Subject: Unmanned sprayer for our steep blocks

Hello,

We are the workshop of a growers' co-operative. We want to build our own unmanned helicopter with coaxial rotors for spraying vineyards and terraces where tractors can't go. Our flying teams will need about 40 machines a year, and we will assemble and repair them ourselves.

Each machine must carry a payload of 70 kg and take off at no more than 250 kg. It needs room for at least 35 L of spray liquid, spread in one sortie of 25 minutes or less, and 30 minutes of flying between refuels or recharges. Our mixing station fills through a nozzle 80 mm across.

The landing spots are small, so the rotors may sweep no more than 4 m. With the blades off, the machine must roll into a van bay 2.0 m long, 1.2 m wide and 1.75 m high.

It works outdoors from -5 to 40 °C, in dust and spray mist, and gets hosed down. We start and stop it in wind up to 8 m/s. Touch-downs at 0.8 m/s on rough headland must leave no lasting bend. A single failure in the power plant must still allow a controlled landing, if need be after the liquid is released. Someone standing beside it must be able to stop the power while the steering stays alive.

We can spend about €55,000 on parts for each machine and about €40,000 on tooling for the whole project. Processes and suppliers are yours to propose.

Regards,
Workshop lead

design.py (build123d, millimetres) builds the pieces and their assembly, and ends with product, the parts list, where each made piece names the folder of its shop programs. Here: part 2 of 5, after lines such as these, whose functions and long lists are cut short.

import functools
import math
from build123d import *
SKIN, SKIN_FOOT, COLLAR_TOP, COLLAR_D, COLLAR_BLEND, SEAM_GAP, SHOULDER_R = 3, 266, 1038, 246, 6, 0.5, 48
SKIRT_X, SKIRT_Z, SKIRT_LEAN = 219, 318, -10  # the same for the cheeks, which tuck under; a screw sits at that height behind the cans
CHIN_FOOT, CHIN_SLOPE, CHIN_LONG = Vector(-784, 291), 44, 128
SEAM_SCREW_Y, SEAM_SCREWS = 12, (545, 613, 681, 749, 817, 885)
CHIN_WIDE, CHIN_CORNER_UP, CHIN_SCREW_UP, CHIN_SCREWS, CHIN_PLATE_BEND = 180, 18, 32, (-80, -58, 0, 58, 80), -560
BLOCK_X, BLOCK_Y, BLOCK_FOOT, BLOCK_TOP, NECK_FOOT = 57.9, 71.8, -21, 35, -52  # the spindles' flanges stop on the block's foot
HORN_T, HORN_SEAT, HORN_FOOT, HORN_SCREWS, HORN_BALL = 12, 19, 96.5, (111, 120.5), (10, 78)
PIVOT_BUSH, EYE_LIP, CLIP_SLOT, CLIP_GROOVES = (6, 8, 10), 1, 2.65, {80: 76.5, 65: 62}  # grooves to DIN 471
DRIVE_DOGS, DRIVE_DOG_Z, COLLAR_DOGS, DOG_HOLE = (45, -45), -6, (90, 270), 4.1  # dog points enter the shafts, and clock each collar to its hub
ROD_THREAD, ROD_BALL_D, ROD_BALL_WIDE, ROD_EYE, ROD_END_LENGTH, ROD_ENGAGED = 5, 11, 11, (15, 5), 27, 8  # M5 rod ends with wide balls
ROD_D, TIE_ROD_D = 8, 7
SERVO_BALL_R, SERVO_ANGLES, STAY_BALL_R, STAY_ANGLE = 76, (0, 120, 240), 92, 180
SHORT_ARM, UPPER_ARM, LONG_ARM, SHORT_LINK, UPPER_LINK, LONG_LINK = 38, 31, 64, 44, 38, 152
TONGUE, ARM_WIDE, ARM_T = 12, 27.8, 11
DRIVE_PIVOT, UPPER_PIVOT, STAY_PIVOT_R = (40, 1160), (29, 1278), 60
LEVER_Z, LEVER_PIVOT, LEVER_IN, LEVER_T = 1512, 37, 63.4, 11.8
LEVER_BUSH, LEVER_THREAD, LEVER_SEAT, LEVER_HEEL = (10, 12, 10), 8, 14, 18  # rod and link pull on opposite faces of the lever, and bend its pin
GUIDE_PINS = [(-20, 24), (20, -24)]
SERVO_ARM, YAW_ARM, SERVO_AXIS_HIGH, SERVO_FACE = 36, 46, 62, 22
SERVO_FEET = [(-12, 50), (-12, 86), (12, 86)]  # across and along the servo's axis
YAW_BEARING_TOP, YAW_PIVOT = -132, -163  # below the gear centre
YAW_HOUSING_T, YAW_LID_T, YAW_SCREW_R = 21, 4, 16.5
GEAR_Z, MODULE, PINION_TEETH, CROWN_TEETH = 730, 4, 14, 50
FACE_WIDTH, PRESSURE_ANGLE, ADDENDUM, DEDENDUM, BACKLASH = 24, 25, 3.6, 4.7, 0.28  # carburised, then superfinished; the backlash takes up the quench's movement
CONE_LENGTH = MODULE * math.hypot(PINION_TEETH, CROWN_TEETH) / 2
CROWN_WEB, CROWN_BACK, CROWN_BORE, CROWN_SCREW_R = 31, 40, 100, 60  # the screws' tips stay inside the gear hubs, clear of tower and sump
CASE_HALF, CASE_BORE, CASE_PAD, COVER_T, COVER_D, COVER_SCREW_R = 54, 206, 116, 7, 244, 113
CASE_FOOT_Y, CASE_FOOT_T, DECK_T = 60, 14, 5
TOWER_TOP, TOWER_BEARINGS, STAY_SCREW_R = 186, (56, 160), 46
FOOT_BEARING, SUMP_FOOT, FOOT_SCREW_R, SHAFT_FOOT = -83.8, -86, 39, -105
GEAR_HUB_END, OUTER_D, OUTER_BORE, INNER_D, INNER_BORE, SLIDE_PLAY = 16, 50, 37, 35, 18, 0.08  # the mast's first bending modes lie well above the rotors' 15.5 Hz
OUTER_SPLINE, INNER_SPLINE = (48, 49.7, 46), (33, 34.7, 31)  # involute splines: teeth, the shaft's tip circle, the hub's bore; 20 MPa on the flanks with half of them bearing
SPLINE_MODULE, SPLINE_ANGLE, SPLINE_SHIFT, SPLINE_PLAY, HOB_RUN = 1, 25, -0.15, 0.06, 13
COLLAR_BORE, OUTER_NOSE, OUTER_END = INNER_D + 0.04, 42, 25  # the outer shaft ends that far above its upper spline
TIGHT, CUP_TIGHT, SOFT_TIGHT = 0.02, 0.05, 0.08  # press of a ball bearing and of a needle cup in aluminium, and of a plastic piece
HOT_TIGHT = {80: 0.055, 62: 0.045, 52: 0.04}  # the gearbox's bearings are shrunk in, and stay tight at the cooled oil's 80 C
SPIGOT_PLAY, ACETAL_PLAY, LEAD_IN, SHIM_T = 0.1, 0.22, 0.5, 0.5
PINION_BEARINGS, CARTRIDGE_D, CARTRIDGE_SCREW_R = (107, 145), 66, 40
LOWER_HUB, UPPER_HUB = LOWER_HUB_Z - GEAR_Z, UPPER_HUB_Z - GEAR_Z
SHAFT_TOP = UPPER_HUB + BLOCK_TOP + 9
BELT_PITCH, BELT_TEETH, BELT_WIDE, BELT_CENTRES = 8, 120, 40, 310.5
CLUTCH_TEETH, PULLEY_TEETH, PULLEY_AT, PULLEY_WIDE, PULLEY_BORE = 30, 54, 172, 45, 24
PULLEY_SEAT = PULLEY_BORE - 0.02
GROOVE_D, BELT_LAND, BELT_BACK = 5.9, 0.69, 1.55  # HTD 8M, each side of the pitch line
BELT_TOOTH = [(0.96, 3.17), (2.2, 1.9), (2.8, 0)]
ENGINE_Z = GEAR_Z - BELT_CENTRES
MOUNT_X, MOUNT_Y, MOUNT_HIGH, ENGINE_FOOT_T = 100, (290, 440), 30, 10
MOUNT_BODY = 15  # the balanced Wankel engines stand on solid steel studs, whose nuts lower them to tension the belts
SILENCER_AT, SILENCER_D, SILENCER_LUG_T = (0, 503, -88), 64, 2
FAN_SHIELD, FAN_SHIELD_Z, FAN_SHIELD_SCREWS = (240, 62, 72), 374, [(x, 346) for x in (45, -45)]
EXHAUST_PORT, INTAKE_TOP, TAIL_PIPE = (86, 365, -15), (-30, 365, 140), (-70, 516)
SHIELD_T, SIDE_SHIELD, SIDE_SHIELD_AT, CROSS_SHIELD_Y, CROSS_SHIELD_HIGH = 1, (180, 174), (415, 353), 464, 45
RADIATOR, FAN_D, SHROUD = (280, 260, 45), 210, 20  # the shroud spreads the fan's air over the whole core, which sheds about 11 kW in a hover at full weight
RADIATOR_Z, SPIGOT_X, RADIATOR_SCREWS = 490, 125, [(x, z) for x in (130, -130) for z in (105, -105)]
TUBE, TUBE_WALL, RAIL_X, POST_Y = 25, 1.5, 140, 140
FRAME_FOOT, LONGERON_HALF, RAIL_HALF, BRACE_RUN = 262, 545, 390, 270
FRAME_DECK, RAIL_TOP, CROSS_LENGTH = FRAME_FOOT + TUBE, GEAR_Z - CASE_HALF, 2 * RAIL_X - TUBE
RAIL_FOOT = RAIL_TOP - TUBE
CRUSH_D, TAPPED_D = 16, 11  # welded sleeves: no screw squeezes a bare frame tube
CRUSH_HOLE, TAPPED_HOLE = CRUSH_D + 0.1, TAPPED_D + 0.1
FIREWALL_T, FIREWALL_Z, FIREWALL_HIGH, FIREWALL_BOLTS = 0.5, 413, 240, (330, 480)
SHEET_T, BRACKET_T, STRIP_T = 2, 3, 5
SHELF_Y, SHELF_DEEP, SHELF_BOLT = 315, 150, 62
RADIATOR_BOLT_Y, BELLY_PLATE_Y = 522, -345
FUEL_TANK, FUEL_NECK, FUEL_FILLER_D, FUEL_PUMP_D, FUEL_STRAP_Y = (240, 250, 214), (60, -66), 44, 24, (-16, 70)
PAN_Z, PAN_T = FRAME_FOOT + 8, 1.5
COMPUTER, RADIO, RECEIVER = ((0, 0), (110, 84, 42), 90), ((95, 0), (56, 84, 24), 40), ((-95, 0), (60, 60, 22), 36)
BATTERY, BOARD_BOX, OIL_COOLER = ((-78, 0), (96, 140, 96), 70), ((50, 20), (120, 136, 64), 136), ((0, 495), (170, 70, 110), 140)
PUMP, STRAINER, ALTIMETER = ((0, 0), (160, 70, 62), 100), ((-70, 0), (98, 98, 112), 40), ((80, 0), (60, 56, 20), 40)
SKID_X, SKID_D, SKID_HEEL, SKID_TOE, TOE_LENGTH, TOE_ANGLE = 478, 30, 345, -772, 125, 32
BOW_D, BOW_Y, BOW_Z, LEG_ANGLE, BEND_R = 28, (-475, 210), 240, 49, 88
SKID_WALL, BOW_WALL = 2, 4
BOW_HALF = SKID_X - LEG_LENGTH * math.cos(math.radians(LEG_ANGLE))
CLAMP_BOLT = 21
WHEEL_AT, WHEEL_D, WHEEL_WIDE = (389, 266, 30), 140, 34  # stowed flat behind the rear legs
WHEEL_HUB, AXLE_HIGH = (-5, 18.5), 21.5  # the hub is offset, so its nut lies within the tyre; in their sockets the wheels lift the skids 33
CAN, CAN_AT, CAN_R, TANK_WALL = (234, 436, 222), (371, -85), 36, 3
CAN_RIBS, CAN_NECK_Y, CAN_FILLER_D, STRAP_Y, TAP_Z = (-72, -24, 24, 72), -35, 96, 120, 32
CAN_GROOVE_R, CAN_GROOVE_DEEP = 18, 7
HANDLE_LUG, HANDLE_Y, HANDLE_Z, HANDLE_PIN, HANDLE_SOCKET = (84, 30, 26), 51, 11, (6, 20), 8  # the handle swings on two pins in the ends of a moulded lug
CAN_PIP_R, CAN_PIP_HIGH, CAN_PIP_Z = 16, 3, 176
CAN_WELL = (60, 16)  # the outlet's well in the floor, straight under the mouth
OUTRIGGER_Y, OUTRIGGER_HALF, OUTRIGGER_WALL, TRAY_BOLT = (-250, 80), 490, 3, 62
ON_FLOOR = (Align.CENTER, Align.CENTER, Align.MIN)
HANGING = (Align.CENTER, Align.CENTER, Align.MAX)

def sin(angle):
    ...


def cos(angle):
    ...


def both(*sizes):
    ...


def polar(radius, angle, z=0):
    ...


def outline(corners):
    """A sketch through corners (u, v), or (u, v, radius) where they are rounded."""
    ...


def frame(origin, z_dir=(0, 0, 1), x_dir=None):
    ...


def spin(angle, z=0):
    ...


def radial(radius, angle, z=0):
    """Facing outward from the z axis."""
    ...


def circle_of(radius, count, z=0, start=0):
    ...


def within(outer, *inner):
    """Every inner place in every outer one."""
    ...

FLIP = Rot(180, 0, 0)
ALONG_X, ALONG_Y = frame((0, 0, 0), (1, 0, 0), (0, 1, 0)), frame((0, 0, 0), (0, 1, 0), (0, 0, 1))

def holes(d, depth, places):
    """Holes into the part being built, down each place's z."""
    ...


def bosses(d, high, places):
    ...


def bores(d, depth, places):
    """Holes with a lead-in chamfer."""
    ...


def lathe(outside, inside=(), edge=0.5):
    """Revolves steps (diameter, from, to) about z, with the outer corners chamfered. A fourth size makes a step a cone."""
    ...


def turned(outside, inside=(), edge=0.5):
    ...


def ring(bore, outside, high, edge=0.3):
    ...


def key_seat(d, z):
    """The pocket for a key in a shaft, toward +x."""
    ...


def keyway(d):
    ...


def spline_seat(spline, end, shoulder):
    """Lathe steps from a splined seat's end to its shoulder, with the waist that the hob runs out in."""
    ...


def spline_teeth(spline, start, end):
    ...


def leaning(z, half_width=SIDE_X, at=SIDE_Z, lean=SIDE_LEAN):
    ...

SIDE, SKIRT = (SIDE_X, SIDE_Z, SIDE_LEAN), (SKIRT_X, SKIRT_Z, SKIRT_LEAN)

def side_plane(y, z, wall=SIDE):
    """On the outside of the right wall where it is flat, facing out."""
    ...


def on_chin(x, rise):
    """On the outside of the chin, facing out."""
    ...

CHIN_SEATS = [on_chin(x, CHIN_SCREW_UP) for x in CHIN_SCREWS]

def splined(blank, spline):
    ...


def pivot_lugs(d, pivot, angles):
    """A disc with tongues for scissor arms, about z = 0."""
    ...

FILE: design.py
def make_stay_ring():  # holds the fixed ring's scissor and keeps the tower seal in
    with BuildPart() as stay:
        pivot_lugs(104, STAY_PIVOT_R, (STAY_ANGLE,))
        Hole(37)
        holes(5.5, TONGUE, circle_of(STAY_SCREW_R, 3, TONGUE / 2))
    return stay.part


def control_rod(length, d=ROD_D):
    """M5 at both ends. The rods that set the blades' track are turnbuckles, left-handed at the top."""
    end = length / 2
    return turned([(ROD_THREAD, -end, 13 - end), (3.9, 13 - end, 15 - end), (d, 15 - end, end - 15), (3.9, end - 15, end - 13), (ROD_THREAD, end - 13, end)])


def rod_length(link):
    return round((link[2].position - link[4].position).length - 2 * (ROD_END_LENGTH - ROD_ENGAGED))


def make_servo_rod():
    return control_rod(rod_length(SERVO_LINKS[0]))


def make_tie_rod():
    return control_rod(rod_length(TIE_LINKS[0]), TIE_ROD_D)


def make_lower_pitch_rod():
    return control_rod(rod_length(LOWER_LINKS[0]))


def make_upper_push_rod():
    return control_rod(rod_length(PUSH_LINKS[0]))


def make_cross_head():
    with BuildPart() as head:
        far, near = [x - LEVER_PIVOT for x in both(LEVER_SEAT / 2)]
        arm = [(-14, 29, 20), (near, 47, 8), (near, LEVER_IN), (far, LEVER_IN), (far, 44, 12), (-8, -7, 30)]
        extrude(outline(arm + [(-x, -y, *r) for x, y, *r in arm]), 6, both=True)
        Hole(4)
        holes(5.98, 12, [(x, y, 6) for x, y in GUIDE_PINS])
        holes(LEVER_THREAD, 17, [spin(a) * frame((-LEVER_PIVOT, LEVER_IN, 0), (0, 1, 0)) for a in (0, 180)])
    return head.part


def make_mixing_lever():
    with BuildPart() as lever:
        end, heel = HORN_BALL[0] + 5.5, -LEVER_PIVOT - LEVER_HEEL / 2
        extrude(outline([(heel, -LEVER_HEEL / 2, 8), (end, -5.5, 5), (end, 5.5, 5), (heel, LEVER_HEEL / 2, 8)]), LEVER_T)
        holes(LEVER_BUSH[1], LEVER_T, [(-LEVER_PIVOT, 0, LEVER_T)])
        holes(ROD_THREAD, LEVER_T, [(x, 0, LEVER_T) for x in (0, HORN_BALL[0])])
    return lever.part


def make_yaw_rod():
    low, top = YAW_BEARING_TOP, LEVER_Z - GEAR_Z - 6
    return turned([(8, low - 17, low - 11), (6.2, low - 11, low - 9), (8, low - 9, low), (10, low, top), (7.97, top, top + 9), (6.2, top + 9, top + 11), (8, top + 11, top + 17)], edge=0.4)


def make_yaw_guide():  # held by retaining compound, which takes up the raw bore's scatter
    return turned([(INNER_BORE - 0.14, -16, 0), (27, 0, 2)], [(10.1, -16, 2)])


def make_yaw_housing():  # z = 0 on its lid
    pivot = YAW_PIVOT - YAW_BEARING_TOP
    with BuildPart() as housing:
        with BuildSketch():
            SlotOverall(44, 29)
        extrude(amount=-YAW_HOUSING_T)
        Box(TONGUE, TONGUE, 6 - pivot, align=HANGING)
        bores(22, 11, [(0, 0, 0)])
        holes(18, 18, [(0, 0, 0)])
        holes(4.5, YAW_HOUSING_T, circle_of(YAW_SCREW_R, 2))
        holes(PIVOT_BUSH[1], TONGUE, [radial(TONGUE / 2, 90, pivot)])
    return housing.part


def make_yaw_lid():
    with BuildPart() as lid:
        with BuildSketch():
            SlotOverall(44, 29)
            Circle(9, mode=Mode.SUBTRACT)
        extrude(amount=YAW_LID_T)
        holes(4, YAW_LID_T, circle_of(YAW_SCREW_R, 2, YAW_LID_T))
    return lid.part


def make_servo_horn():  # tapped for a rod end, reamed for the yaw link's bush
    with BuildPart() as horn:
        extrude(outline([(-14, -16, 13), (YAW_ARM + 7, -6, 5), (YAW_ARM + 7, 6, 5), (-14, 16, 13)]), TONGUE)
        Hole(3)
        holes(ROD_THREAD, TONGUE, [(SERVO_ARM, 0, TONGUE)])
        holes(PIVOT_BUSH[1], TONGUE, [(YAW_ARM, 0, TONGUE)])
        holes(4.3, TONGUE, circle_of(8.5, 3, TONGUE))
    return horn.part


def make_servo_deck():
    axis = SERVO_BALL_R + SERVO_ARM
    lobe = [(axis + 24, -14, 10), (axis + 24, 98, 10), (52, 114, 10), (20, 74, 20)]
    with BuildPart() as deck:
        extrude(outline([(*tuple((spin(a) * Pos(x, y)).position)[:2], r) for a in SERVO_ANGLES for x, y, r in lobe]), DECK_T)
        Hole(60)
        holes(9, DECK_T, circle_of(COVER_SCREW_R, 6, DECK_T))
        holes(5.5, DECK_T, [spin(a) * Pos(axis - u, t, DECK_T) for a in SERVO_ANGLES for u, t in SERVO_FEET])
    return deck.part


YAW_SERVO_Z = YAW_PIVOT - SHORT_ARM
YAW_PLATE_Z = YAW_SERVO_Z + SERVO_AXIS_HIGH
HORN_MIDDLE = SERVO_FACE - 2 - TONGUE / 2


def make_yaw_plate():
    with BuildPart() as plate:
        extrude(outline([(126, -14, 10), (126, 14, 10), (66, 110, 10), (-70, 110, 10), (-70, 84, 10), (26, 30, 10), (30, 2, 5)]), DECK_T)
        holes(9, DECK_T, circle_of(COVER_SCREW_R, 6, DECK_T)[:3])
        holes(5.5, DECK_T, [(YAW_ARM + u, t - HORN_MIDDLE, DECK_T) for u, t in SERVO_FEET])
    return plate.part


def make_yaw_pillar():
    return ring(9, 16, -CASE_HALF - COVER_T - YAW_PLATE_Z - DECK_T)


# ======== Gearbox. Bevel gears are drawn about z with the cone's apex at the origin
# It is filled with oil to the sight plug, and a pump takes that through a cooler; the sealant on its flanges and plugs, and the shims that set the backlash, are left out
TOE = 1 - FACE_WIDTH / CONE_LENGTH


def cone_angle(teeth):
    return math.degrees(math.asin(MODULE * teeth / 2 / CONE_LENGTH))


def cone_point(teeth, height, scale=1):
    """(radius, z) at that height over the pitch cone at the heel, or scaled toward the apex."""
    angle = cone_angle(teeth)
    return scale * (CONE_LENGTH * sin(angle) + height * cos(angle)), scale * (CONE_LENGTH * cos(angle) - height * sin(angle))


def tooth_gap(teeth):
    """The gap at the heel, across and above the pitch point: the flank's centre and radius, and the radius of the round root."""
    back = CONE_LENGTH * math.tan(math.radians(cone_angle(teeth)))
    half = math.degrees((math.pi * MODULE + BACKLASH) / 4 / back)
    flank = back * sin(PRESSURE_ANGLE)
    u, v = back * sin(half) + flank * cos(PRESSURE_ANGLE + half), back * (cos(half) - 1) - flank * sin(PRESSURE_ANGLE + half)
    return Vector(u, v), flank, (u**2 + (v + DEDENDUM) ** 2 - flank**2) / (2 * (flank + v + DEDENDUM))


def gap_plane(teeth, scale):
    angle = cone_angle(teeth)
    way = Vector(sin(angle), 0, cos(angle))
    return Plane(way * CONE_LENGTH * scale, x_dir=(0, -1, 0), z_dir=way)


def gap_cutter(teeth):
    centre, flank, root = tooth_gap(teeth)
    low = Vector(0, root - DEDENDUM)
    side = [low + (centre - low).normalized() * root] + [Vector(centre.X - math.sqrt(flank**2 - (v - centre.Y) ** 2), v) for v in (0, ADDENDUM + 0.2)]
    with BuildPart() as cutter:
        for k in (TOE - 0.03, 1.03):
            with BuildSketch(gap_plane(teeth, k)):
                with BuildLine():
                    right, left = ThreePointArc(*[p * k for p in side]), ThreePointArc(*[(-p.X * k, p.Y * k) for p in side])
                    ThreePointArc(right @ 0, (0, -DEDENDUM * k), left @ 0)
                    Line(right @ 1, left @ 1)
                make_face()
        loft(ruled=True)
    return cutter.part


def crown_blank():
    heel, toe = cone_point(CROWN_TEETH, -7), cone_point(CROWN_TEETH, ADDENDUM, TOE)
    with BuildPart() as blank:
        with BuildSketch(Plane.XZ):
            add(outline([(CROWN_BORE / 2, CROWN_WEB), (toe[0] - 4, CROWN_WEB), toe, cone_point(CROWN_TEETH, ADDENDUM), heel, (heel[0], CROWN_BACK), (CROWN_BORE / 2, CROWN_BACK)]))
        revolve(axis=Axis.Z)
    return blank.part


def make_crown_gear():
    cutter = gap_cutter(CROWN_TEETH)
    with BuildPart() as gear:
        add(crown_blank())
        with PolarLocations(0, CROWN_TEETH):
            add(cutter, mode=Mode.SUBTRACT)
        holes(8.4, CROWN_BACK - CROWN_WEB, circle_of(CROWN_SCREW_R, 6, CROWN_BACK))
    return gear.part


PULLEY_END, PULLEY_MIDDLE, PINION_SEAT_END = PULLEY_AT + PULLEY_WIDE, PULLEY_AT + PULLEY_WIDE / 2, PINION_BEARINGS[1] + 14.5


def pinion_blank():  # bearing seat k5
    toe, tip, heel = cone_point(PINION_TEETH, ADDENDUM, TOE), cone_point(PINION_TEETH, ADDENDUM), cone_point(PINION_TEETH, -7)
    front = cone_point(PINION_TEETH, -7, TOE)[1]
    return turned([(2 * toe[0] * front / toe[1], front, tip[1], 2 * tip[0]), (2 * tip[0], tip[1], heel[1], 2 * heel[0]), (32, heel[1], PINION_BEARINGS[0]), (25.01, PINION_BEARINGS[0], PINION_SEAT_END),
                   (22.5, PINION_SEAT_END, PINION_SEAT_END + 2.5), (PULLEY_SEAT, PINION_SEAT_END + 2.5, PULLEY_END - 1), (13.8, PULLEY_END - 1, PULLEY_END + 2), (16, PULLEY_END + 2, PULLEY_END + 14)])


def make_bevel_pinion():
    cutter = gap_cutter(PINION_TEETH)
    with BuildPart() as pinion:
        add(pinion_blank())
        with PolarLocations(0, PINION_TEETH):
            add(cutter, mode=Mode.SUBTRACT)
        key_seat(PULLEY_BORE, PULLEY_MIDDLE)
    return pinion.part


def gear_hub(spline, nose, nose_end):
    bore = spline[2]
    with BuildPart() as hub:
        lathe([(bore + 18, GEAR_HUB_END, CROWN_WEB + 1), (CROWN_BORE - 0.03, CROWN_WEB + 1, CROWN_BACK), (138, CROWN_BACK, CROWN_BACK + 12), (nose, CROWN_BACK + 12, nose_end)], [(bore, GEAR_HUB_END, nose_end)], 0.3)
        holes(8, 12, circle_of(CROWN_SCREW_R, 6, CROWN_BACK + 12))
    return hub.part


UPPER_GEAR_HUB, LOWER_GEAR_HUB = (OUTER_SPLINE, 58, TOWER_BEARINGS[0]), (INNER_SPLINE, 42, 60)


def make_upper_gear_hub():
    return splined(gear_hub(*UPPER_GEAR_HUB), OUTER_SPLINE)


def make_lower_gear_hub():
    return splined(gear_hub(*LOWER_GEAR_HUB), INNER_SPLINE)


# Splined seats, each from its end to its shoulder
OUTER_SEATS = [(GEAR_HUB_END + 1, TOWER_BEARINGS[0] + 0.5), (LOWER_HUB + BLOCK_TOP - 2, LOWER_HUB + BLOCK_FOOT)]
INNER_SEATS = [(-59, -GEAR_HUB_END), (UPPER_HUB + BLOCK_TOP - 2, UPPER_HUB + BLOCK_FOOT)]


def toothed(seats):
    return [sorted((end, shoulder - math.copysign(HOB_RUN, shoulder - end))) for end, shoulder in seats]


def outer_shaft_blank():
    (low, bearing), (top, foot) = OUTER_SEATS
    collar = TOWER_BEARINGS[1] + 16
    return turned([(45, 3, low - 2.5), (42.8, low - 2.5, low), *spline_seat(OUTER_SPLINE, low, bearing), (OUTER_D, bearing, collar), (55, collar, collar + 13), (OUTER_D - SLIDE_PLAY, collar + 13, foot),
                   *spline_seat(OUTER_SPLINE, top, foot), (42.8, top, top + 2.5), (45, top + 2.5, top + 13), (OUTER_NOSE - 0.02, top + 13, top + OUTER_END)], [(OUTER_BORE, 3, top + OUTER_END)], 0.3)


def make_outer_shaft():
    with BuildPart() as shaft:
        add(outer_shaft_blank())
        for start, end in toothed(OUTER_SEATS):
            spline_teeth(OUTER_SPLINE, start, end)
        holes(DOG_HOLE, 4, [radial(OUTER_NOSE / 2, a, DRIVE_PIVOT[1] + DRIVE_DOG_Z - GEAR_Z) for a in DRIVE_DOGS])
    return shaft.part


def inner_shaft_blank():  # ground to one size, h6, from the gear hub to the head
    (low, gear), (top, foot) = INNER_SEATS
    return turned([(28, SHAFT_FOOT, -93), (30, -93, -84), (27.9, -84, -81.5), (30, -81.5, low), *spline_seat(INNER_SPLINE, low, gear), (INNER_D, gear, foot),
                   *spline_seat(INNER_SPLINE, top, foot), (27.9, top, top + 2.5), (30, top + 2.5, SHAFT_TOP)], [(INNER_BORE, SHAFT_FOOT, SHAFT_TOP)], 0.3)


def make_inner_shaft():
    dimple = turned([(0.2, -3.2, -2, DOG_HOLE), (DOG_HOLE, -2, 1)], edge=0)
    with BuildPart() as shaft:
        add(inner_shaft_blank())
        for start, end in toothed(INNER_SEATS):
            spline_teeth(INNER_SPLINE, start, end)
        with Locations(*[radial(INNER_D / 2, a, UPPER_PIVOT[1] - GEAR_Z) for a in COLLAR_DOGS]):
            add(dimple, mode=Mode.SUBTRACT)
    return shaft.part


CASE_FEET = [(x, y) for x in (RAIL_X, -RAIL_X) for y in (CASE_FOOT_Y, -CASE_FOOT_Y)]
PORT_ANGLE = -30
SIGHT_PLUG, PICKUP = radial(CASE_PAD, PORT_ANGLE, -14), radial(CASE_PAD, 180 + PORT_ANGLE, 26)
OIL_RETURN, BREATHER = [Pos(polar(91, angle, CASE_HALF + COVER_T)) for angle in (80, 200)]
OIL_OUTLET, DRAIN = [Pos(polar(80, angle, -CASE_HALF - COVER_T)) * FLIP for angle in (150, 270)]


def case_outline(feet):
    with BuildSketch() as sketch:
        Circle(CASE_BORE / 2 + 5)
        Rectangle(104, 2 * CASE_PAD)
        Rectangle(2 * CASE_PAD, 26, rotation=PORT_ANGLE)
        with PolarLocations(COVER_SCREW_R - 8, 6):
            SlotCenterToCenter(16, 20)
        if feet:
            RectangleRounded(2 * RAIL_X + 26, 2 * CASE_FOOT_Y + 28, 13)
        offset(amount=11)
        offset(amount=-11)
    return sketch.sketch


def make_gear_case():
    with BuildPart() as case:
        extrude(case_outline(False), CASE_HALF, both=True)
        extrude(Pos(0, 0, -CASE_HALF) * case_outline(True), CASE_FOOT_T, dir=(0, 0, 1))
        Hole(CASE_BORE / 2)
        holes(8, 22, within([Location(), FLIP], *circle_of(COVER_SCREW_R, 6, CASE_HALF)))
        holes(11, CASE_FOOT_T, [(x, y, CASE_FOOT_T - CASE_HALF) for x, y in CASE_FEET])
        pads = [radial(CASE_PAD, a) for a in (90, 270)]
        bores(CARTRIDGE_D, 30, pads)
        holes(6, 24, within(pads, *circle_of(CARTRIDGE_SCREW_R, 4, start=45)))
        holes(12, 20, [SIGHT_PLUG, PICKUP])
    return case.part


def cover_screw_holes(z):
    holes(9, COVER_T, circle_of(COVER_SCREW_R, 6, z))


def make_mast_tower():
    top, low, high = CASE_HALF + COVER_T, TOWER_BEARINGS[0] + 16, TOWER_BEARINGS[1]
    with BuildPart() as tower:
        lathe([(CASE_BORE - SPIGOT_PLAY, CASE_HALF - 1.5, CASE_HALF), (COVER_D, CASE_HALF, top), (116, top, top + 16, 90), (90, top + 16, TOWER_TOP - 42), (90, TOWER_TOP - 42, TOWER_TOP - 20, 104), (104, TOWER_TOP - 20, TOWER_TOP)],
              [(80 - HOT_TIGHT[80], CASE_HALF - 1.5, low), (73, low, high), (80 - HOT_TIGHT[80], high, TOWER_TOP)], 0.4)
        cover_screw_holes(top)
        holes(5, 13, circle_of(STAY_SCREW_R, 3, TOWER_TOP))
        holes(12, COVER_T + 2, [OIL_RETURN, BREATHER])
    return tower.part


def make_sump():
    under = -CASE_HALF - COVER_T
    with BuildPart() as sump:
        lathe([(92, SUMP_FOOT, under - 12), (92, under - 12, under, 116), (COVER_D, under, -CASE_HALF), (CASE_BORE - SPIGOT_PLAY, -CASE_HALF, 1.5 - CASE_HALF)], [(62 - HOT_TIGHT[62], SUMP_FOOT, -60), (54, -60, 1.5 - CASE_HALF)], 0.4)
        cover_screw_holes(-CASE_HALF)
        holes(5, 14, within(circle_of(FOOT_SCREW_R, 4, SUMP_FOOT, 45), FLIP))
        holes(12, COVER_T + 2, [OIL_OUTLET, DRAIN])
    return sump.part


def make_foot_cap():
    with BuildPart() as cap:
        lathe([(62, SHAFT_FOOT + 2, SUMP_FOOT - 6), (92, SUMP_FOOT - 6, SUMP_FOOT), (62 - SPIGOT_PLAY, SUMP_FOOT, FOOT_BEARING)], [(40, SHAFT_FOOT + 2, -96), (34, -96, -94), (54, -94, FOOT_BEARING)])
        holes(5.5, 6, circle_of(FOOT_SCREW_R, 4, SUMP_FOOT, 45))
    return cap.part


def make_pinion_cartridge():
    nose, end = PINION_BEARINGS[0] - 2, PULLEY_AT - 2
    with BuildPart() as cartridge:
        lathe([(CARTRIDGE_D - 0.03, nose, CASE_PAD), (96, CASE_PAD, CASE_PAD + 8), (62, CASE_PAD + 8, end)], [(52 - HOT_TIGHT[52], nose, PINION_BEARINGS[0] + 15), (45, PINION_BEARINGS[0] + 15, PINION_BEARINGS[1]), (52 - HOT_TIGHT[52], PINION_BEARINGS[1], end)])
        holes(6.6, 8, circle_of(CARTRIDGE_SCREW_R, 4, CASE_PAD + 8, 45))
    return cartridge.part


def make_mast_spacer():  # the nut's force passes through the spacers, which grow as their housings do; a shim, picked at assembly, sets each pair's preload
    return ring(OUTER_D + 0.1, 57, TOWER_BEARINGS[1] - TOWER_BEARINGS[0] - 16 - SHIM_T)


def make_pinion_spacer():
    return ring(25.1, 32, PINION_BEARINGS[1] - PINION_BEARINGS[0] - 15 - SHIM_T)


def make_sleeve_o_ring():  # in the pinion's relief groove, squeezed 25%
    with BuildPart() as o_ring:
        Torus(11.75, 0.5)
    return o_ring.part


SLEEVE_D, SLEEVE_LENGTH = 32, PULLEY_AT - PINION_BEARINGS[1] - 15


def make_seal_sleeve():  # the seal's track, hardened and plunge-ground to DIN 3760
    return ring(PULLEY_BORE, SLEEVE_D, SLEEVE_LENGTH, 0.5)


# ======== Belt drive. The clutch turns about z at the origin, the pulley at x = BELT_CENTRES
CLUTCH_R, PULLEY_R = [teeth * BELT_PITCH / (2 * math.pi) for teeth in (CLUTCH_TEETH, PULLEY_TEETH)]
BELT_SLANT = math.degrees(math.asin((PULLEY_R - CLUTCH_R) / BELT_CENTRES))
BELT_RUN, BELT_WRAP = BELT_CENTRES * cos(BELT_SLANT), PULLEY_R * math.radians(180 + 2 * BELT_SLANT)


def belt_point(s, height):
    """The point s along the belt, from where it leaves the clutch, and height outside its pitch line."""
    leave, far = 90 + BELT_SLANT, Vector(BELT_CENTRES, 0)
    if s < BELT_RUN:
        return polar(CLUTCH_R + height, leave) + polar(s, BELT_SLANT)
    if s < BELT_RUN + BELT_WRAP:
        return far + polar(PULLEY_R + height, leave - math.degrees((s - BELT_RUN) / PULLEY_R))
    if s < 2 * BELT_RUN + BELT_WRAP:
        return far + polar(PULLEY_R + height, -leave) + polar(s - BELT_RUN - BELT_WRAP, 180 - BELT_SLANT)
    return polar(CLUTCH_R + height, -leave - math.degrees((s - 2 * BELT_RUN - BELT_WRAP) / CLUTCH_R))


def belt_grooves(radius, teeth, tooth):
    """HTD 8M grooves, one of them in line with that tooth of the belt."""
    return circle_of(radius - BELT_LAND - 0.6, teeth, PULLEY_END, math.degrees(math.atan2(tooth.Y, tooth.X)))


PULLEY_GROOVES = belt_grooves(PULLEY_R, PULLEY_TEETH, belt_point(50 * BELT_PITCH, 0) - Vector(BELT_CENTRES, 0))


def pulley_blank():
    return turned([(2 * (PULLEY_R - BELT_LAND), PULLEY_AT, PULLEY_END)], [(PULLEY_BORE, PULLEY_AT, PULLEY_END)], 0.4)


def make_pulley():
    with BuildPart() as pulley:
        add(pulley_blank())
        holes(GROOVE_D, PULLEY_WIDE, PULLEY_GROOVES)
        holes(34, PULLEY_WIDE, circle_of(41, 6, PULLEY_END, 30))
        keyway(PULLEY_BORE)
    return pulley.part


def make_belt():
    tooth = [(-u, depth) for u, depth in BELT_TOOTH[::-1]] + BELT_TOOTH
    marks = [belt_point(s, BELT_BACK) for s in (0, BELT_RUN, BELT_RUN + BELT_WRAP, 2 * BELT_RUN + BELT_WRAP)]
    with BuildPart() as belt:
        with BuildSketch(Plane.XY.offset(PULLEY_MIDDLE)):
            with BuildLine():
                Line(marks[0], marks[1])
                ThreePointArc(marks[1], (BELT_CENTRES + PULLEY_R + BELT_BACK, 0), marks[2])
                Line(marks[2], marks[3])
                ThreePointArc(marks[3], (-CLUTCH_R - BELT_BACK, 0), marks[0])
            make_face()
            Polygon(*[belt_point(k * BELT_PITCH + u, -BELT_LAND - depth) for k in range(BELT_TEETH) for u, depth in tooth][::-1], align=None, mode=Mode.SUBTRACT)
        extrude(amount=BELT_WIDE / 2, both=True)
    return belt.part


def make_clutch():
    with BuildPart() as clutch:
        lathe([(84, PULLEY_AT - 2, PULLEY_AT), (2 * (CLUTCH_R - BELT_LAND), PULLEY_AT, PULLEY_END), (84, PULLEY_END, PULLEY_END + 4), (118, PULLEY_END + 4, 258)], [(PULLEY_BORE, PULLEY_AT - 2, 258)])
        holes(GROOVE_D, PULLEY_WIDE, belt_grooves(CLUTCH_R, CLUTCH_TEETH, belt_point(112 * BELT_PITCH, 0)))
        keyway(PULLEY_BORE)
    return clutch.part

def make_engine_shaft():
    with BuildPart() as shaft:
        lathe([(16, PULLEY_AT - 16, PULLEY_AT - 1), (PULLEY_SEAT, PULLEY_AT - 1, 258), (30, 258, 440)])
        key_seat(PULLEY_BORE, 236)
    return shaft.part


def make_engine():
    """Its shaft lies along y at z = 0."""
    foot = FRAME_DECK + MOUNT_HIGH - ENGINE_Z
    with BuildPart() as engine:
        for start, long, wide, high in ((305, 22, 156, 192), (327, 76, 148, 184), (403, 22, 156, 192)):  # side plates and trochoid housing
            with BuildSketch(Plane.XZ.offset(-start)):
                SlotOverall(high, wide, rotation=90)
            extrude(amount=-long)
        bosses(96, 41, [ALONG_Y * Pos(0, 0, 264)])
        bosses(124, 34, [ALONG_Y * Pos(0, 0, 425)])  # starter-generator
        bosses(12, 132, [ALONG_Y * Pos(84 * cos(a), 68 * sin(a), 299) for a in range(15, 360, 30)])  # tie bolts
        with Locations(*[(0, y, foot) for y in MOUNT_Y]):
            Box(2 * MOUNT_X + 30, 36, ENGINE_FOOT_T, align=ON_FLOOR)
            Box(70, 34, 60, align=ON_FLOOR)
        with Locations(EXHAUST_PORT):
            Box(30, 70, 44, align=(Align.MAX, Align.CENTER, Align.CENTER))
        bosses(44, 70, [Pos(INTAKE_TOP) * FLIP])  # throttle body
        with Locations((-66, 365, 112)):  # throttle servo
            Box(36, 42, 22)
        with Locations((38, 365, 100)):  # engine control unit, coil and regulator
            Box(64, 96, 44)
        bosses(14, 36, [frame((-72, 365, z), (-1, 0, 0)) for z in (-16, 16)])  # spark plugs
        with Locations((0, 414, RADIATOR_Z - ENGINE_Z)):  # coolant manifold and its spigots
            Box(2 * SPIGOT_X + 24, 20, 24)
        bosses(18, 30, [frame((x, 420, RADIATOR_Z - ENGINE_Z), (0, 1, 0)) for x in (-SPIGOT_X, SPIGOT_X)])
        holes(30.1, 177, [frame((0, 264, 0), (0, -1, 0))])
        holes(11, ENGINE_FOOT_T, [(x, y, foot + ENGINE_FOOT_T) for x in (MOUNT_X, -MOUNT_X) for y in MOUNT_Y])
        holes(6, 14, EXHAUST_SCREWS)
        holes(26, 12, [frame(EXHAUST_PORT, (1, 0, 0))])
    return engine.part


EXHAUST_SCREWS = [frame(Vector(EXHAUST_PORT) + step, (1, 0, 0)) for step in ((0, -26, 0), (0, 24, 14))]


def make_silencer():
    x, y, z = EXHAUST_PORT
    can, lug = Vector(SILENCER_AT), Vector(-RAIL_X, RADIATOR_BOLT_Y, FRAME_DECK + BRACKET_T - ENGINE_Z)
    with BuildPart() as silencer:
        with Locations(EXHAUST_PORT):
            Box(6, 70, 44, align=(Align.MIN, Align.CENTER, Align.CENTER))
        with BuildLine() as header:
            FilletPolyline((x, y, z), (x + 24, y, z), (x + 24, can.Y, can.Z), radius=17)
        with BuildSketch(Plane(EXHAUST_PORT, z_dir=(1, 0, 0))):
            Circle(14)
        sweep(path=header.line)
        bosses(SILENCER_D, 236, [frame(can + (x + 40, 0, 0), (-1, 0, 0))])
        with Locations(lug + (11, 0, 0)):  # stay to the frame
            Box(42, 20, SILENCER_LUG_T, align=ON_FLOOR)
        with Locations(lug + (31, 0, 0)):
            Box(SILENCER_LUG_T, 20, can.Z - lug.Z, align=ON_FLOOR)
        holes(6.6, SILENCER_LUG_T, [Pos(lug) * FLIP])
        bosses(28, 106, [Pos(*TAIL_PIPE, can.Z) * FLIP])  # down through the open belly, and past the bow
        holes(25, 40, [Pos(*TAIL_PIPE, can.Z - 106) * FLIP])
        holes(6.6, 6, within(EXHAUST_SCREWS, Pos(0, 0, 6)))
    return silencer.part


def make_air_filter():
    return turned([(52, -14, 4), (92, 4, 58, 76)], [(44, -14, 0), (38, 0, 50), (0, 50, 58)])


def make_radiator():
    """Its shroud stands on z = 0 and carries the core; the fan and its guard hang below."""
    with BuildPart() as radiator:
        Box(RADIATOR[0] - 4, RADIATOR[1] - 4, SHROUD, align=ON_FLOOR)
        with Locations((0, 0, SHROUD)):
            Box(*RADIATOR, align=ON_FLOOR)
        fillet(radiator.edges().filter_by(Axis.Z), 6)
        with Locations(*[(x, 0, SHROUD + RADIATOR[2]) for x in range(-112, 113, 16)]):
            Box(8, FAN_D, 6, mode=Mode.SUBTRACT)
        bosses(FAN_D, 22, [FLIP])
        bosses(64, 44, [FLIP])
        bosses(18, 20, [Pos(x, 0) * FLIP for x in (-SPIGOT_X, SPIGOT_X)])
        holes(6, 15, [Pos(x, y) * FLIP for x, y in RADIATOR_SCREWS])
    return radiator.part


def make_engine_mount():  # DIN 6331; it clamps its stud to the bearer
    with BuildPart() as mount:
        Cylinder(11, 4, align=ON_FLOOR)
        hexagon(16, 0, MOUNT_BODY)
        Hole(5)
    return mount.part


def square_tube(length, drilled=(), wall=TUBE_WALL, opened=()):
    """Along y about its middle, with upright holes (diameter, y) drilled through both walls, or opened in the lower one."""
    with BuildPart() as tube:
        with BuildSketch(Plane.XZ):
            RectangleRounded(TUBE, TUBE, 2 * wall)
            RectangleRounded(TUBE - 2 * wall, TUBE - 2 * wall, wall, mode=Mode.SUBTRACT)
        extrude(amount=length / 2, both=True)
        for d, y in drilled:
            holes(d, TUBE, [(0, y, TUBE / 2)])
        for d, y in opened:
            holes(d, TUBE / 2, [(0, y, 0)])
    return tube.part


POST_MIDDLE = (FRAME_DECK + RAIL_FOOT) / 2
BRACE_LENGTH = BRACE_RUN * math.sqrt(2)


def make_longeron():
    return square_tube(2 * LONGERON_HALF, [(TAPPED_HOLE, y) for y in (*OUTRIGGER_Y, *both(RADIATOR_BOLT_Y), BELLY_PLATE_Y)])


def make_top_rail():
    return square_tube(2 * RAIL_HALF, [(CRUSH_HOLE, y) for y in both(CASE_FOOT_Y)] + [(TAPPED_HOLE, y) for y in both(SHELF_Y - SHELF_BOLT, SHELF_Y + SHELF_BOLT)])


def make_post():
    return square_tube(RAIL_FOOT - FRAME_DECK, [(TAPPED_HOLE, z - POST_MIDDLE) for z in FIREWALL_BOLTS])


def make_cross_tube():
    return square_tube(CROSS_LENGTH, [(4, 0)])  # vented for welding


def make_engine_bearer():
    return square_tube(CROSS_LENGTH, [(CRUSH_HOLE, y) for y in both(MOUNT_X)])


def make_crush_sleeve():  # sleeves are welded in their chamfers and dressed flush
    return ring(11, CRUSH_D, TUBE, 1)


def tapped_sleeve_blank():
    return turned([(TAPPED_D, 0, TUBE)], edge=1)


def make_tapped_sleeve():
    with BuildPart() as sleeve:
        add(tapped_sleeve_blank())
        Hole(3)
    return sleeve.part


def make_brace():
    with BuildPart() as brace:
        add(square_tube(BRACE_LENGTH + 2 * TUBE, [(4, 0)]))
        for side in (1, -1):
            split(bisect_by=Plane((0, side * BRACE_LENGTH / 2, 0), z_dir=(0, -side, 1)))
    return brace.part


def plate(wide, deep, thick, drilled, corner=6):
    """A flat plate on z = 0 with holes (diameter, x, y)."""
    with BuildPart() as sheet:
        with BuildSketch():
            RectangleRounded(wide, deep, corner)
            for d, x, y in drilled:
                with Locations((x, y)):
                    Circle(d / 2, mode=Mode.SUBTRACT)
        extrude(amount=thick)
    return sheet.part


def unit_screws(*units):
    return [(x + side * pitch / 2, y) for (x, y), _, pitch in units for side in (-1, 1)]


def shelf(*units):
    return plate(2 * RAIL_X + TUBE, SHELF_DEEP, SHEET_T, [(6.6, x, y) for x in both(RAIL_X) for y in both(SHELF_BOLT)] + [(5.5, x, y) for x, y in unit_screws(*units)])


def make_avionics_shelf():
    return shelf(COMPUTER, RADIO, RECEIVER)


def make_battery_shelf():
    return shelf(BATTERY, BOARD_BOX)


def make_belly_plate():
    return plate(2 * RAIL_X + TUBE, 72, SHEET_T, [(6.6, x, 0) for x in both(RAIL_X)] + [(5.5, x, y) for x, y in unit_screws(STRAINER, ALTIMETER)])


def make_firewall():
    return plate(2 * RAIL_X + TUBE, FIREWALL_HIGH, FIREWALL_T, [(6.6, x, z - FIREWALL_Z) for x in both(RAIL_X) for z in FIREWALL_BOLTS])


def make_side_heat_shield():  # between header and fairing; a driver reaches the exhaust screws through it
    y, z = SIDE_SHIELD_AT
    return plate(*SIDE_SHIELD, SHIELD_T, [(12, screw.position.Y - y, ENGINE_Z + screw.position.Z - z) for screw in EXHAUST_SCREWS])


def make_cross_heat_shield():  # between silencer and engine feet
    return plate(2 * RAIL_X + TUBE - 6, CROSS_SHIELD_HIGH, SHIELD_T, [], 2)


def make_tank_pan():
    return plate(FUEL_TANK[0], CROSS_LENGTH, PAN_T, [(50, x, y) for x in (-70, 0, 70) for y in (-94, 0, 94)], 2)


def angle_section(foot, rise, angle, thick):
    """A bent strip seen on edge: its outside runs from (-foot, 0) to the origin and on at that angle. The inside radius is one thickness and a half."""
    tip, back = polar(rise, angle), polar(thick, angle + 90)
    return outline([(-foot, 0), (0, 0, 2.5 * thick), (tip.X, tip.Y), (tip.X + back.X, tip.Y + back.Y), (-thick * math.tan(math.radians(angle / 2)), thick, 1.5 * thick), (-foot, thick)])


FAN_SHIELD_SEATS = [frame((x, LONGERON_HALF, z), (0, 1, 0), (1, 0, 0)) for x, z in FAN_SHIELD_SCREWS]


def make_radiator_bracket():
    with BuildPart() as bracket:
        extrude(Plane.YZ * Pos(LONGERON_HALF, FRAME_DECK) * angle_section(36, RADIATOR_Z + 122 - FRAME_DECK, 90, BRACKET_T), RAIL_X + TUBE / 2, both=True)
        face = frame((0, LONGERON_HALF, RADIATOR_Z), (0, 1, 0), (1, 0, 0))
        holes(FAN_D + 6, BRACKET_T, [face])
        holes(22, BRACKET_T, within([face], *circle_of(SPIGOT_X, 2)))
        holes(44, BRACKET_T, [face * Pos(x, 155) for x in (-90, 0, 90)])
        holes(6.6, BRACKET_T, [face * Pos(x, z) for x, z in RADIATOR_SCREWS])
        holes(6.6, BRACKET_T, [(x, RADIATOR_BOLT_Y, FRAME_DECK + BRACKET_T) for x in both(RAIL_X)])
        holes(5.5, BRACKET_T, FAN_SHIELD_SEATS)
        with Locations((*TAIL_PIPE, FRAME_DECK)):
            Box(44, 36, BRACKET_T, align=ON_FLOOR, mode=Mode.SUBTRACT)
    return bracket.part


def hanging_angle(z, foot, drop, wide, thick):
    """A level sheet whose flange hangs down the inside of the radiator bracket."""
    extrude(Plane((0, LONGERON_HALF - BRACKET_T, z), x_dir=(0, 1, 0), z_dir=(-1, 0, 0)) * angle_section(foot, drop, 90, thick), wide / 2, both=True)


def make_radiator_stay():  # ties the bracket's top to the top rails, and carries the oil cooler at the rear
    start, corner = SHELF_Y + SHELF_BOLT - 12, LONGERON_HALF - BRACKET_T
    with BuildPart() as stay:
        hanging_angle(RAIL_FOOT, corner - start, RAIL_FOOT - RADIATOR_Z - 95, 2 * RAIL_X + TUBE, SHEET_T)
        with BuildSketch(Plane((0, start, RAIL_FOOT))):
            RectangleRounded(240, 176, 20)
        extrude(amount=-SHEET_T, mode=Mode.SUBTRACT)
        face = frame((0, corner, RADIATOR_Z), (0, 1, 0), (1, 0, 0))
        holes(FAN_D + 6, SHEET_T, [face])
        holes(6.6, SHEET_T, [face * Pos(x, z) for x, z in RADIATOR_SCREWS if z < 0] + [Pos(x, SHELF_Y + SHELF_BOLT, RAIL_FOOT) for x in both(RAIL_X)])
        holes(5.5, SHEET_T, [(x, y, RAIL_FOOT) for x, y in unit_screws(OIL_COOLER)])
    return stay.part


def make_fan_heat_shield():  # between the silencer and the radiator's fan and bracket
    wide, deep, drop = FAN_SHIELD
    with BuildPart() as shield:
        hanging_angle(FAN_SHIELD_Z, deep, drop, wide, SHIELD_T)
        holes(5.5, BRACKET_T + SHIELD_T, FAN_SHIELD_SEATS)
    return shield.part


CHIN_BENDS = [Vector(0, CHIN_PLATE_BEND, FRAME_FOOT - BRACKET_T), (on_chin(0, CHIN_CORNER_UP) * Pos(0, 0, -SKIN)).position]
CHIN_RUN = CHIN_BENDS[1] - CHIN_BENDS[0]
CHIN_RISE = CHIN_RUN.get_angle(Vector(0, -1, 0))
CHIN_UNDERSIDE = Plane((CHIN_BENDS[0] + CHIN_BENDS[1]) / 2, x_dir=(1, 0, 0), z_dir=(0, sin(CHIN_RISE), cos(CHIN_RISE)))


def make_chin_plate():  # carries the fairing's nose from the longerons, and lies inside its chin
    start, half, wide = 12 - RADIATOR_BOLT_Y, CHIN_RUN.length / 2, RAIL_X + TUBE / 2
    with BuildPart() as chin:
        for way, leg, angle in ((1, start - CHIN_PLATE_BEND, CHIN_RISE), (-1, 28, CHIN_SLOPE - CHIN_RISE)):
            extrude(CHIN_UNDERSIDE * frame((0, way * half, 0), (way, 0, 0), (0, way, 0)) * angle_section(half, leg, angle, BRACKET_T), wide, both=True)
        with BuildSketch(CHIN_UNDERSIDE):
            for side in (1, -1):
                add(outline([(side * (wide + 5), half - 10), (side * CHIN_WIDE / 2, 10, 40), (side * CHIN_WIDE / 2, -half - 40), (side * (wide + 5), -half - 40)]))
            RectangleRounded(CHIN_WIDE - 60, 2 * half - 70, 30)
        extrude(amount=30, both=True, mode=Mode.SUBTRACT)
        with BuildSketch(Plane((0, start, FRAME_FOOT))):  # room for the tail pipe
            RectangleRounded(200, 52, 10)
        extrude(amount=-BRACKET_T, mode=Mode.SUBTRACT)
        holes(6.6, BRACKET_T, [(x, -RADIATOR_BOLT_Y, FRAME_FOOT) for x in both(RAIL_X)])
        holes(5.4, SKIN + BRACKET_T + 1, CHIN_SEATS)
    return chin.part


def wall_inside(z, wall=SIDE):
    return leaning(z, *wall) - SKIN / cos(wall[2])


def fairing_strip(z, way, screws, wide, bolts, wall=SIDE):
    """A strip whose foot lies under or on a rail at z and whose tapped leg runs up (way 1) or down the inside of the fairing. bolts: (diameter, y)."""
    corner = wall_inside(z, wall)
    rise = max(abs(at - z) for _, at in screws) + 14
    with BuildPart() as strip:
        section = angle_section(corner - RAIL_X + TUBE / 2, rise, 90 + way * wall[2], STRIP_T)
        extrude(Plane((corner, 0, z), x_dir=(1, 0, 0), z_dir=(0, -way, 0)) * section, wide / 2, both=True)
        with Locations((RAIL_X, 0, z + way * STRIP_T / 2)):
            Box(TUBE, max(wide, 2 * bolts[-1][1] + 26), STRIP_T)
        for d, y in bolts:
            holes(d, 20, [(RAIL_X, y, z + 10)])
        holes(4, 10, [side_plane(y, at, wall) for y, at in screws])
    return strip.part


def make_upper_seam_strip():
    return fairing_strip(RAIL_FOOT - STRIP_T, 1, [(y, z) for y in both(SEAM_SCREW_Y) for z in SEAM_SCREWS if z > RAIL_FOOT], 44, [(11, y) for y in both(CASE_FOOT_Y)])


def make_lower_seam_strip():
    return fairing_strip(RAIL_FOOT - STRIP_T, -1, [(y, z) for y in both(SEAM_SCREW_Y) for z in SEAM_SCREWS if z < RAIL_FOOT], 44, [(11, y) for y in both(CASE_FOOT_Y)])


def make_skirt_bracket():
    return fairing_strip(FRAME_DECK, 1, [(0, SKIRT_Z)], 26, [(6.6, 0)], SKIRT)


# ======== Undercarriage
def bent_tube(d, wall, *corners):
    with BuildPart() as tube:
        with BuildLine() as path:
            FilletPolyline(*corners, radius=BEND_R)
        with BuildSketch(Plane(corners[0], z_dir=Vector(corners[1]) - Vector(corners[0]))):
            Circle(d / 2)
            Circle(d / 2 - wall, mode=Mode.SUBTRACT)
        sweep(path=path.line)
    return tube.part


TOE_TIP = frame((0, SKID_TOE - TOE_LENGTH * cos(TOE_ANGLE), TOE_LENGTH * sin(TOE_ANGLE)), (0, -cos(TOE_ANGLE), sin(TOE_ANGLE)))
SKID_CORNERS = [(0, SKID_HEEL, 0), (0, SKID_TOE, 0), TOE_TIP.position]


def make_skid():
    return bent_tube(SKID_D, SKID_WALL, *SKID_CORNERS)


LEG_SHORT = 7  # the legs end this far short of the skid's axis before they are coped
LEG_FOOT = Vector(SKID_X - LEG_SHORT * cos(LEG_ANGLE), 0, SKID_D / 2 + LEG_SHORT * sin(LEG_ANGLE))
BOW_CORNERS = [LEG_FOOT, (BOW_HALF, 0, BOW_Z), (-BOW_HALF, 0, BOW_Z), (-LEG_FOOT.X, 0, LEG_FOOT.Z)]
BOW_VENT = Pos(0, 0, BOW_Z - BOW_D / 2 - 1) * FLIP  # lets the air out in welding


def make_bow():
    with BuildPart() as bow:
        add(bent_tube(BOW_D, BOW_WALL, *BOW_CORNERS))
        holes(SKID_D, 40, [frame((x, 20, SKID_D / 2), (0, 1, 0)) for x in both(SKID_X)])
        holes(3, BOW_WALL + 2, [BOW_VENT])
    return bow.part


def on_bow(x):
    """On the front bow's centre line, left of the middle, facing along it."""
    straight = BOW_HALF - BEND_R * math.tan(math.radians(LEG_ANGLE / 2))
    angle = math.degrees(math.asin(max(0, -x - straight) / BEND_R))
    return frame((x, BOW_Y[0], BOW_Z - BEND_R * (1 - cos(angle))), (cos(angle), 0, sin(angle)), (0, 1, 0))


def make_bow_tie():
    with BuildPart() as tie:
        lathe([(BOW_D + 2.4, -1.8, 1.8)], [(BOW_D + 0.1, -1.8, 1.8)], 0)
        with Locations((BOW_D / 2 + 3, 0)):
            Box(4.5, 6, 6)
    return tie.part


def bow_clamp(hole):  # saddle and cap make a pair, with 1 between them to draw up
    with BuildPart() as clamp:
        with BuildSketch():
            add(outline([(-30, 0.5), (30, 0.5), (30, FRAME_FOOT - BOW_Z, 3), (-30, FRAME_FOOT - BOW_Z, 3)]))
            Circle(BOW_D / 2, mode=Mode.SUBTRACT)
        extrude(amount=TUBE / 2, both=True)
        holes(hole, 30, [frame((x, 25, 0), (0, 1, 0)) for x in both(CLAMP_BOLT)])
    return clamp.part


def make_bow_saddle():
    return bow_clamp(6)


def make_bow_cap():
    return bow_clamp(6.6)


def make_wheel_socket():  # takes a handling wheel's axle screw, and holds its tyre clear of the skid, which runs along z
    with BuildPart() as socket:
        with BuildSketch():
            add(outline([(-14, 8), (14, 8), (18, 14), (18, 33, 3), (-18, 33, 3), (-18, 14)]))
            Circle(SKID_D / 2, mode=Mode.SUBTRACT)
        extrude(amount=16, both=True)
        holes(8, 20, [frame((18, AXLE_HIGH, 0), (1, 0, 0))])
    return socket.part


STAY_REACH, STAY_TOP = SKID_X + BRACKET_T / 2 - WHEEL_AT[0], WHEEL_HUB[1] + BRACKET_T


def make_wheel_stay():  # a bent strip from the top of the skid over the stowed wheel, drawn upside down about the axle
    with BuildPart() as stay:
        extrude(Plane.XZ * Pos(STAY_REACH, 0) * angle_section(STAY_REACH, WHEEL_AT[2] + STAY_TOP - SKID_D, 90, BRACKET_T), 13, both=True)
        bosses(26, BRACKET_T, [(0, 0, 0)])
        Hole(4.25)
    return stay.part


def make_handling_wheel():
    low, high = WHEEL_HUB
    with BuildPart() as wheel:
        with BuildSketch(Plane.XZ):
            tyre = [(40, 5), (44, WHEEL_WIDE / 2), (WHEEL_D / 2, WHEEL_WIDE / 2, 14)]
            add(outline([(4.1, low), (4.1, high), (11, high), (15, 5), *tyre, *[(r, -z, *rest) for r, z, *rest in tyre[::-1]]]))
        revolve(axis=Axis.Z)
    return wheel.part


def make_skid_plug():
    with BuildPart() as plug:
        lathe([(SKID_D - 2 * SKID_WALL + SOFT_TIGHT, -14, 0), (SKID_D, 0, 10)], edge=0)
        fillet(plug.edges().sort_by(Axis.Z)[-1], 9)
    return plug.part


# ======== Tanks and spray gear
def filler_neck(d, high, inset):
    r = d / 2
    with BuildPart() as neck:
        revolve(Plane.XZ * outline([(0, -10), (r + 7, -10), (r + 7, -inset), (r - inset, -inset, 4 + inset), (r - inset, high - inset, 6 - inset), (0, high - inset)]), Axis.Z)
    return neck.part


def can_groove(inset):
    """What is cut away between two ribs: up the side, over the shoulder, and out onto the top."""
    radius, out = CAN_GROOVE_R + inset, CAN_R + CAN_GROOVE_R - CAN_GROOVE_DEEP
    shoulder = Vector(CAN[0] / 2 - CAN_R, 0, CAN[2] - CAN_R)
    with BuildPart() as groove:
        with BuildLine() as path:
            side = Line((shoulder.X + out, 0, -10), shoulder + (out, 0, 0))
            over = TangentArc(side @ 1, shoulder + Vector(cos(70), 0, sin(70)) * out, tangent=side % 1)
            Line(over @ 1, over @ 1 + (over % 1) * 45)
        with BuildSketch(Plane(side @ 0)):
            Circle(radius)
        sweep(path=path.line)
    return groove.part


def handle_lug(inset):
    wide, long, high = HANDLE_LUG
    with BuildPart() as lug:
        with Locations((0, 0, high - inset)):
            Box(wide - 2 * inset, long - 2 * inset, 2 * high, align=HANGING)
        fillet(lug.edges(), 8 - inset)
        holes(HANDLE_PIN[0] + 0.5 + 2 * inset, HANDLE_SOCKET + inset, [radial(wide / 2, angle, HANDLE_Z) for angle in (0, 180)])
        fillet([edge for edge in lug.edges() if abs(abs(edge.center().X) - wide / 2 + HANDLE_SOCKET + inset) < 0.01 and edge.is_closed], 1 + inset)
    return lug.part


@functools.cache
def can_form(inset=0):
    """A spray can, standing on z = 0; inset gives the room inside."""
    wide, long, high = CAN
    groove, lug = can_groove(inset), handle_lug(inset)
    with BuildPart() as can:
        with Locations((0, 0, high / 2)):
            Box(wide - 2 * inset, long - 2 * inset, high - 2 * inset)
        fillet(can.edges().filter_by(Axis.Z), CAN_R + 4 - inset)
        fillet(can.edges().group_by(Axis.Z)[-1], CAN_R - inset)
        fillet(can.edges().group_by(Axis.Z)[0], 16 - inset)
        add(Pos(0, HANDLE_Y, high) * lug)
        fillet(can.edges(Select.NEW), 4 + inset)
        with Locations(*within([Pos(0, y) for y in CAN_RIBS], spin(0), spin(180))):
            add(groove, mode=Mode.SUBTRACT)
        add(Pos(0, CAN_NECK_Y, high) * filler_neck(112, 22, inset))
        add(Pos(0, CAN_NECK_Y) * FLIP * filler_neck(*CAN_WELL, inset))
        with Locations((0, CAN_PIP_R - CAN_PIP_HIGH - long / 2, CAN_PIP_Z)):
            Sphere(CAN_PIP_R - inset)
    return can.part


TAP_PLACE = frame((0, -CAN[1] / 2 - 2, TAP_Z), (0, -1, 0), (0, 0, 1))
OUTLET_PLACE = Pos(0, CAN_NECK_Y, -CAN_WELL[1] - 2) * FLIP
CAN_MOUTH = Pos(0, CAN_NECK_Y, CAN[2] + 22)


def make_spray_can():
    with BuildPart() as can:
        add(can_form())
        add(can_form(TANK_WALL), mode=Mode.SUBTRACT)
        holes(CAN_FILLER_D, 6, [CAN_MOUTH])
        holes(16.5, 6, [TAP_PLACE, OUTLET_PLACE])
    return can.part


def fuel_form(inset=0):
    with BuildPart() as tank:
        with Locations((0, 0, FUEL_TANK[2] / 2)):
            Box(*[size - 2 * inset for size in FUEL_TANK])
        fillet(tank.edges(), 20 - inset)
        add(Pos(*FUEL_NECK, FUEL_TANK[2]) * filler_neck(60, 16, inset))
    return tank.part


FUEL_MOUTH, FUEL_OUTLETS = Pos(*FUEL_NECK, FUEL_TANK[2] + 16), [Pos(-60, y, FUEL_TANK[2]) for y in (-66, 27)]  # a pump for the front engine, and one for the rear


def make_fuel_tank():
    with BuildPart() as tank:
        add(fuel_form())
        add(fuel_form(TANK_WALL), mode=Mode.SUBTRACT)
        holes(FUEL_FILLER_D, 6, [FUEL_MOUTH])
        holes(FUEL_PUMP_D, 6, FUEL_OUTLETS)
    return tank.part


def beaded_plug(mouth):
    """A rubber-faced plug whose bead snaps behind a tank's wall."""
    return [(mouth - 1, -10, -5, mouth + 1.4), (mouth + 1.4, -5, -TANK_WALL - 0.2), (mouth, -TANK_WALL - 0.2, 0)]


FILLER_SLOPE = 20
FILLER_END = frame(Vector(0, 0, 32) + Vector(cos(FILLER_SLOPE), 0, sin(FILLER_SLOPE)) * 144, (cos(FILLER_SLOPE), 0, sin(FILLER_SLOPE)))


def make_fuel_filler():  # its mouth lies in the opening in the fairing's far side, and its cap stands out
    with BuildPart() as filler:
        with BuildLine() as path:
            FilletPolyline((0, 0, 0), (0, 0, 32), FILLER_END.position, radius=26)
        with BuildSketch():
            Circle(19)
            Circle(16, mode=Mode.SUBTRACT)
        sweep(path=path.line)
        lathe([*beaded_plug(FUEL_FILLER_D), (56, 0, 5)], [(32, -10, 5)], 0)
    return filler.part


def make_fuel_cap():
    return turned([(50, -8, 16)], [(38, -8, 0), (0, 0, 16)], 2)


def filler_cap(mouth, neck):
    with BuildPart() as cap:
        lathe([(neck + 14, -16, 5)], [(neck + 4, -16, 0), (0, 0, 5)], 2)
        lathe(beaded_plug(mouth), [(mouth - 4, -10, 0)], 0)
        bosses(6, 16, circle_of(neck / 2 + 6, 16, -14))
    return cap.part


def make_fuel_pump():
    return turned([(FUEL_PUMP_D - 1, -205, -10), *beaded_plug(FUEL_PUMP_D), (36, 0, 6), (26, 6, 26)])
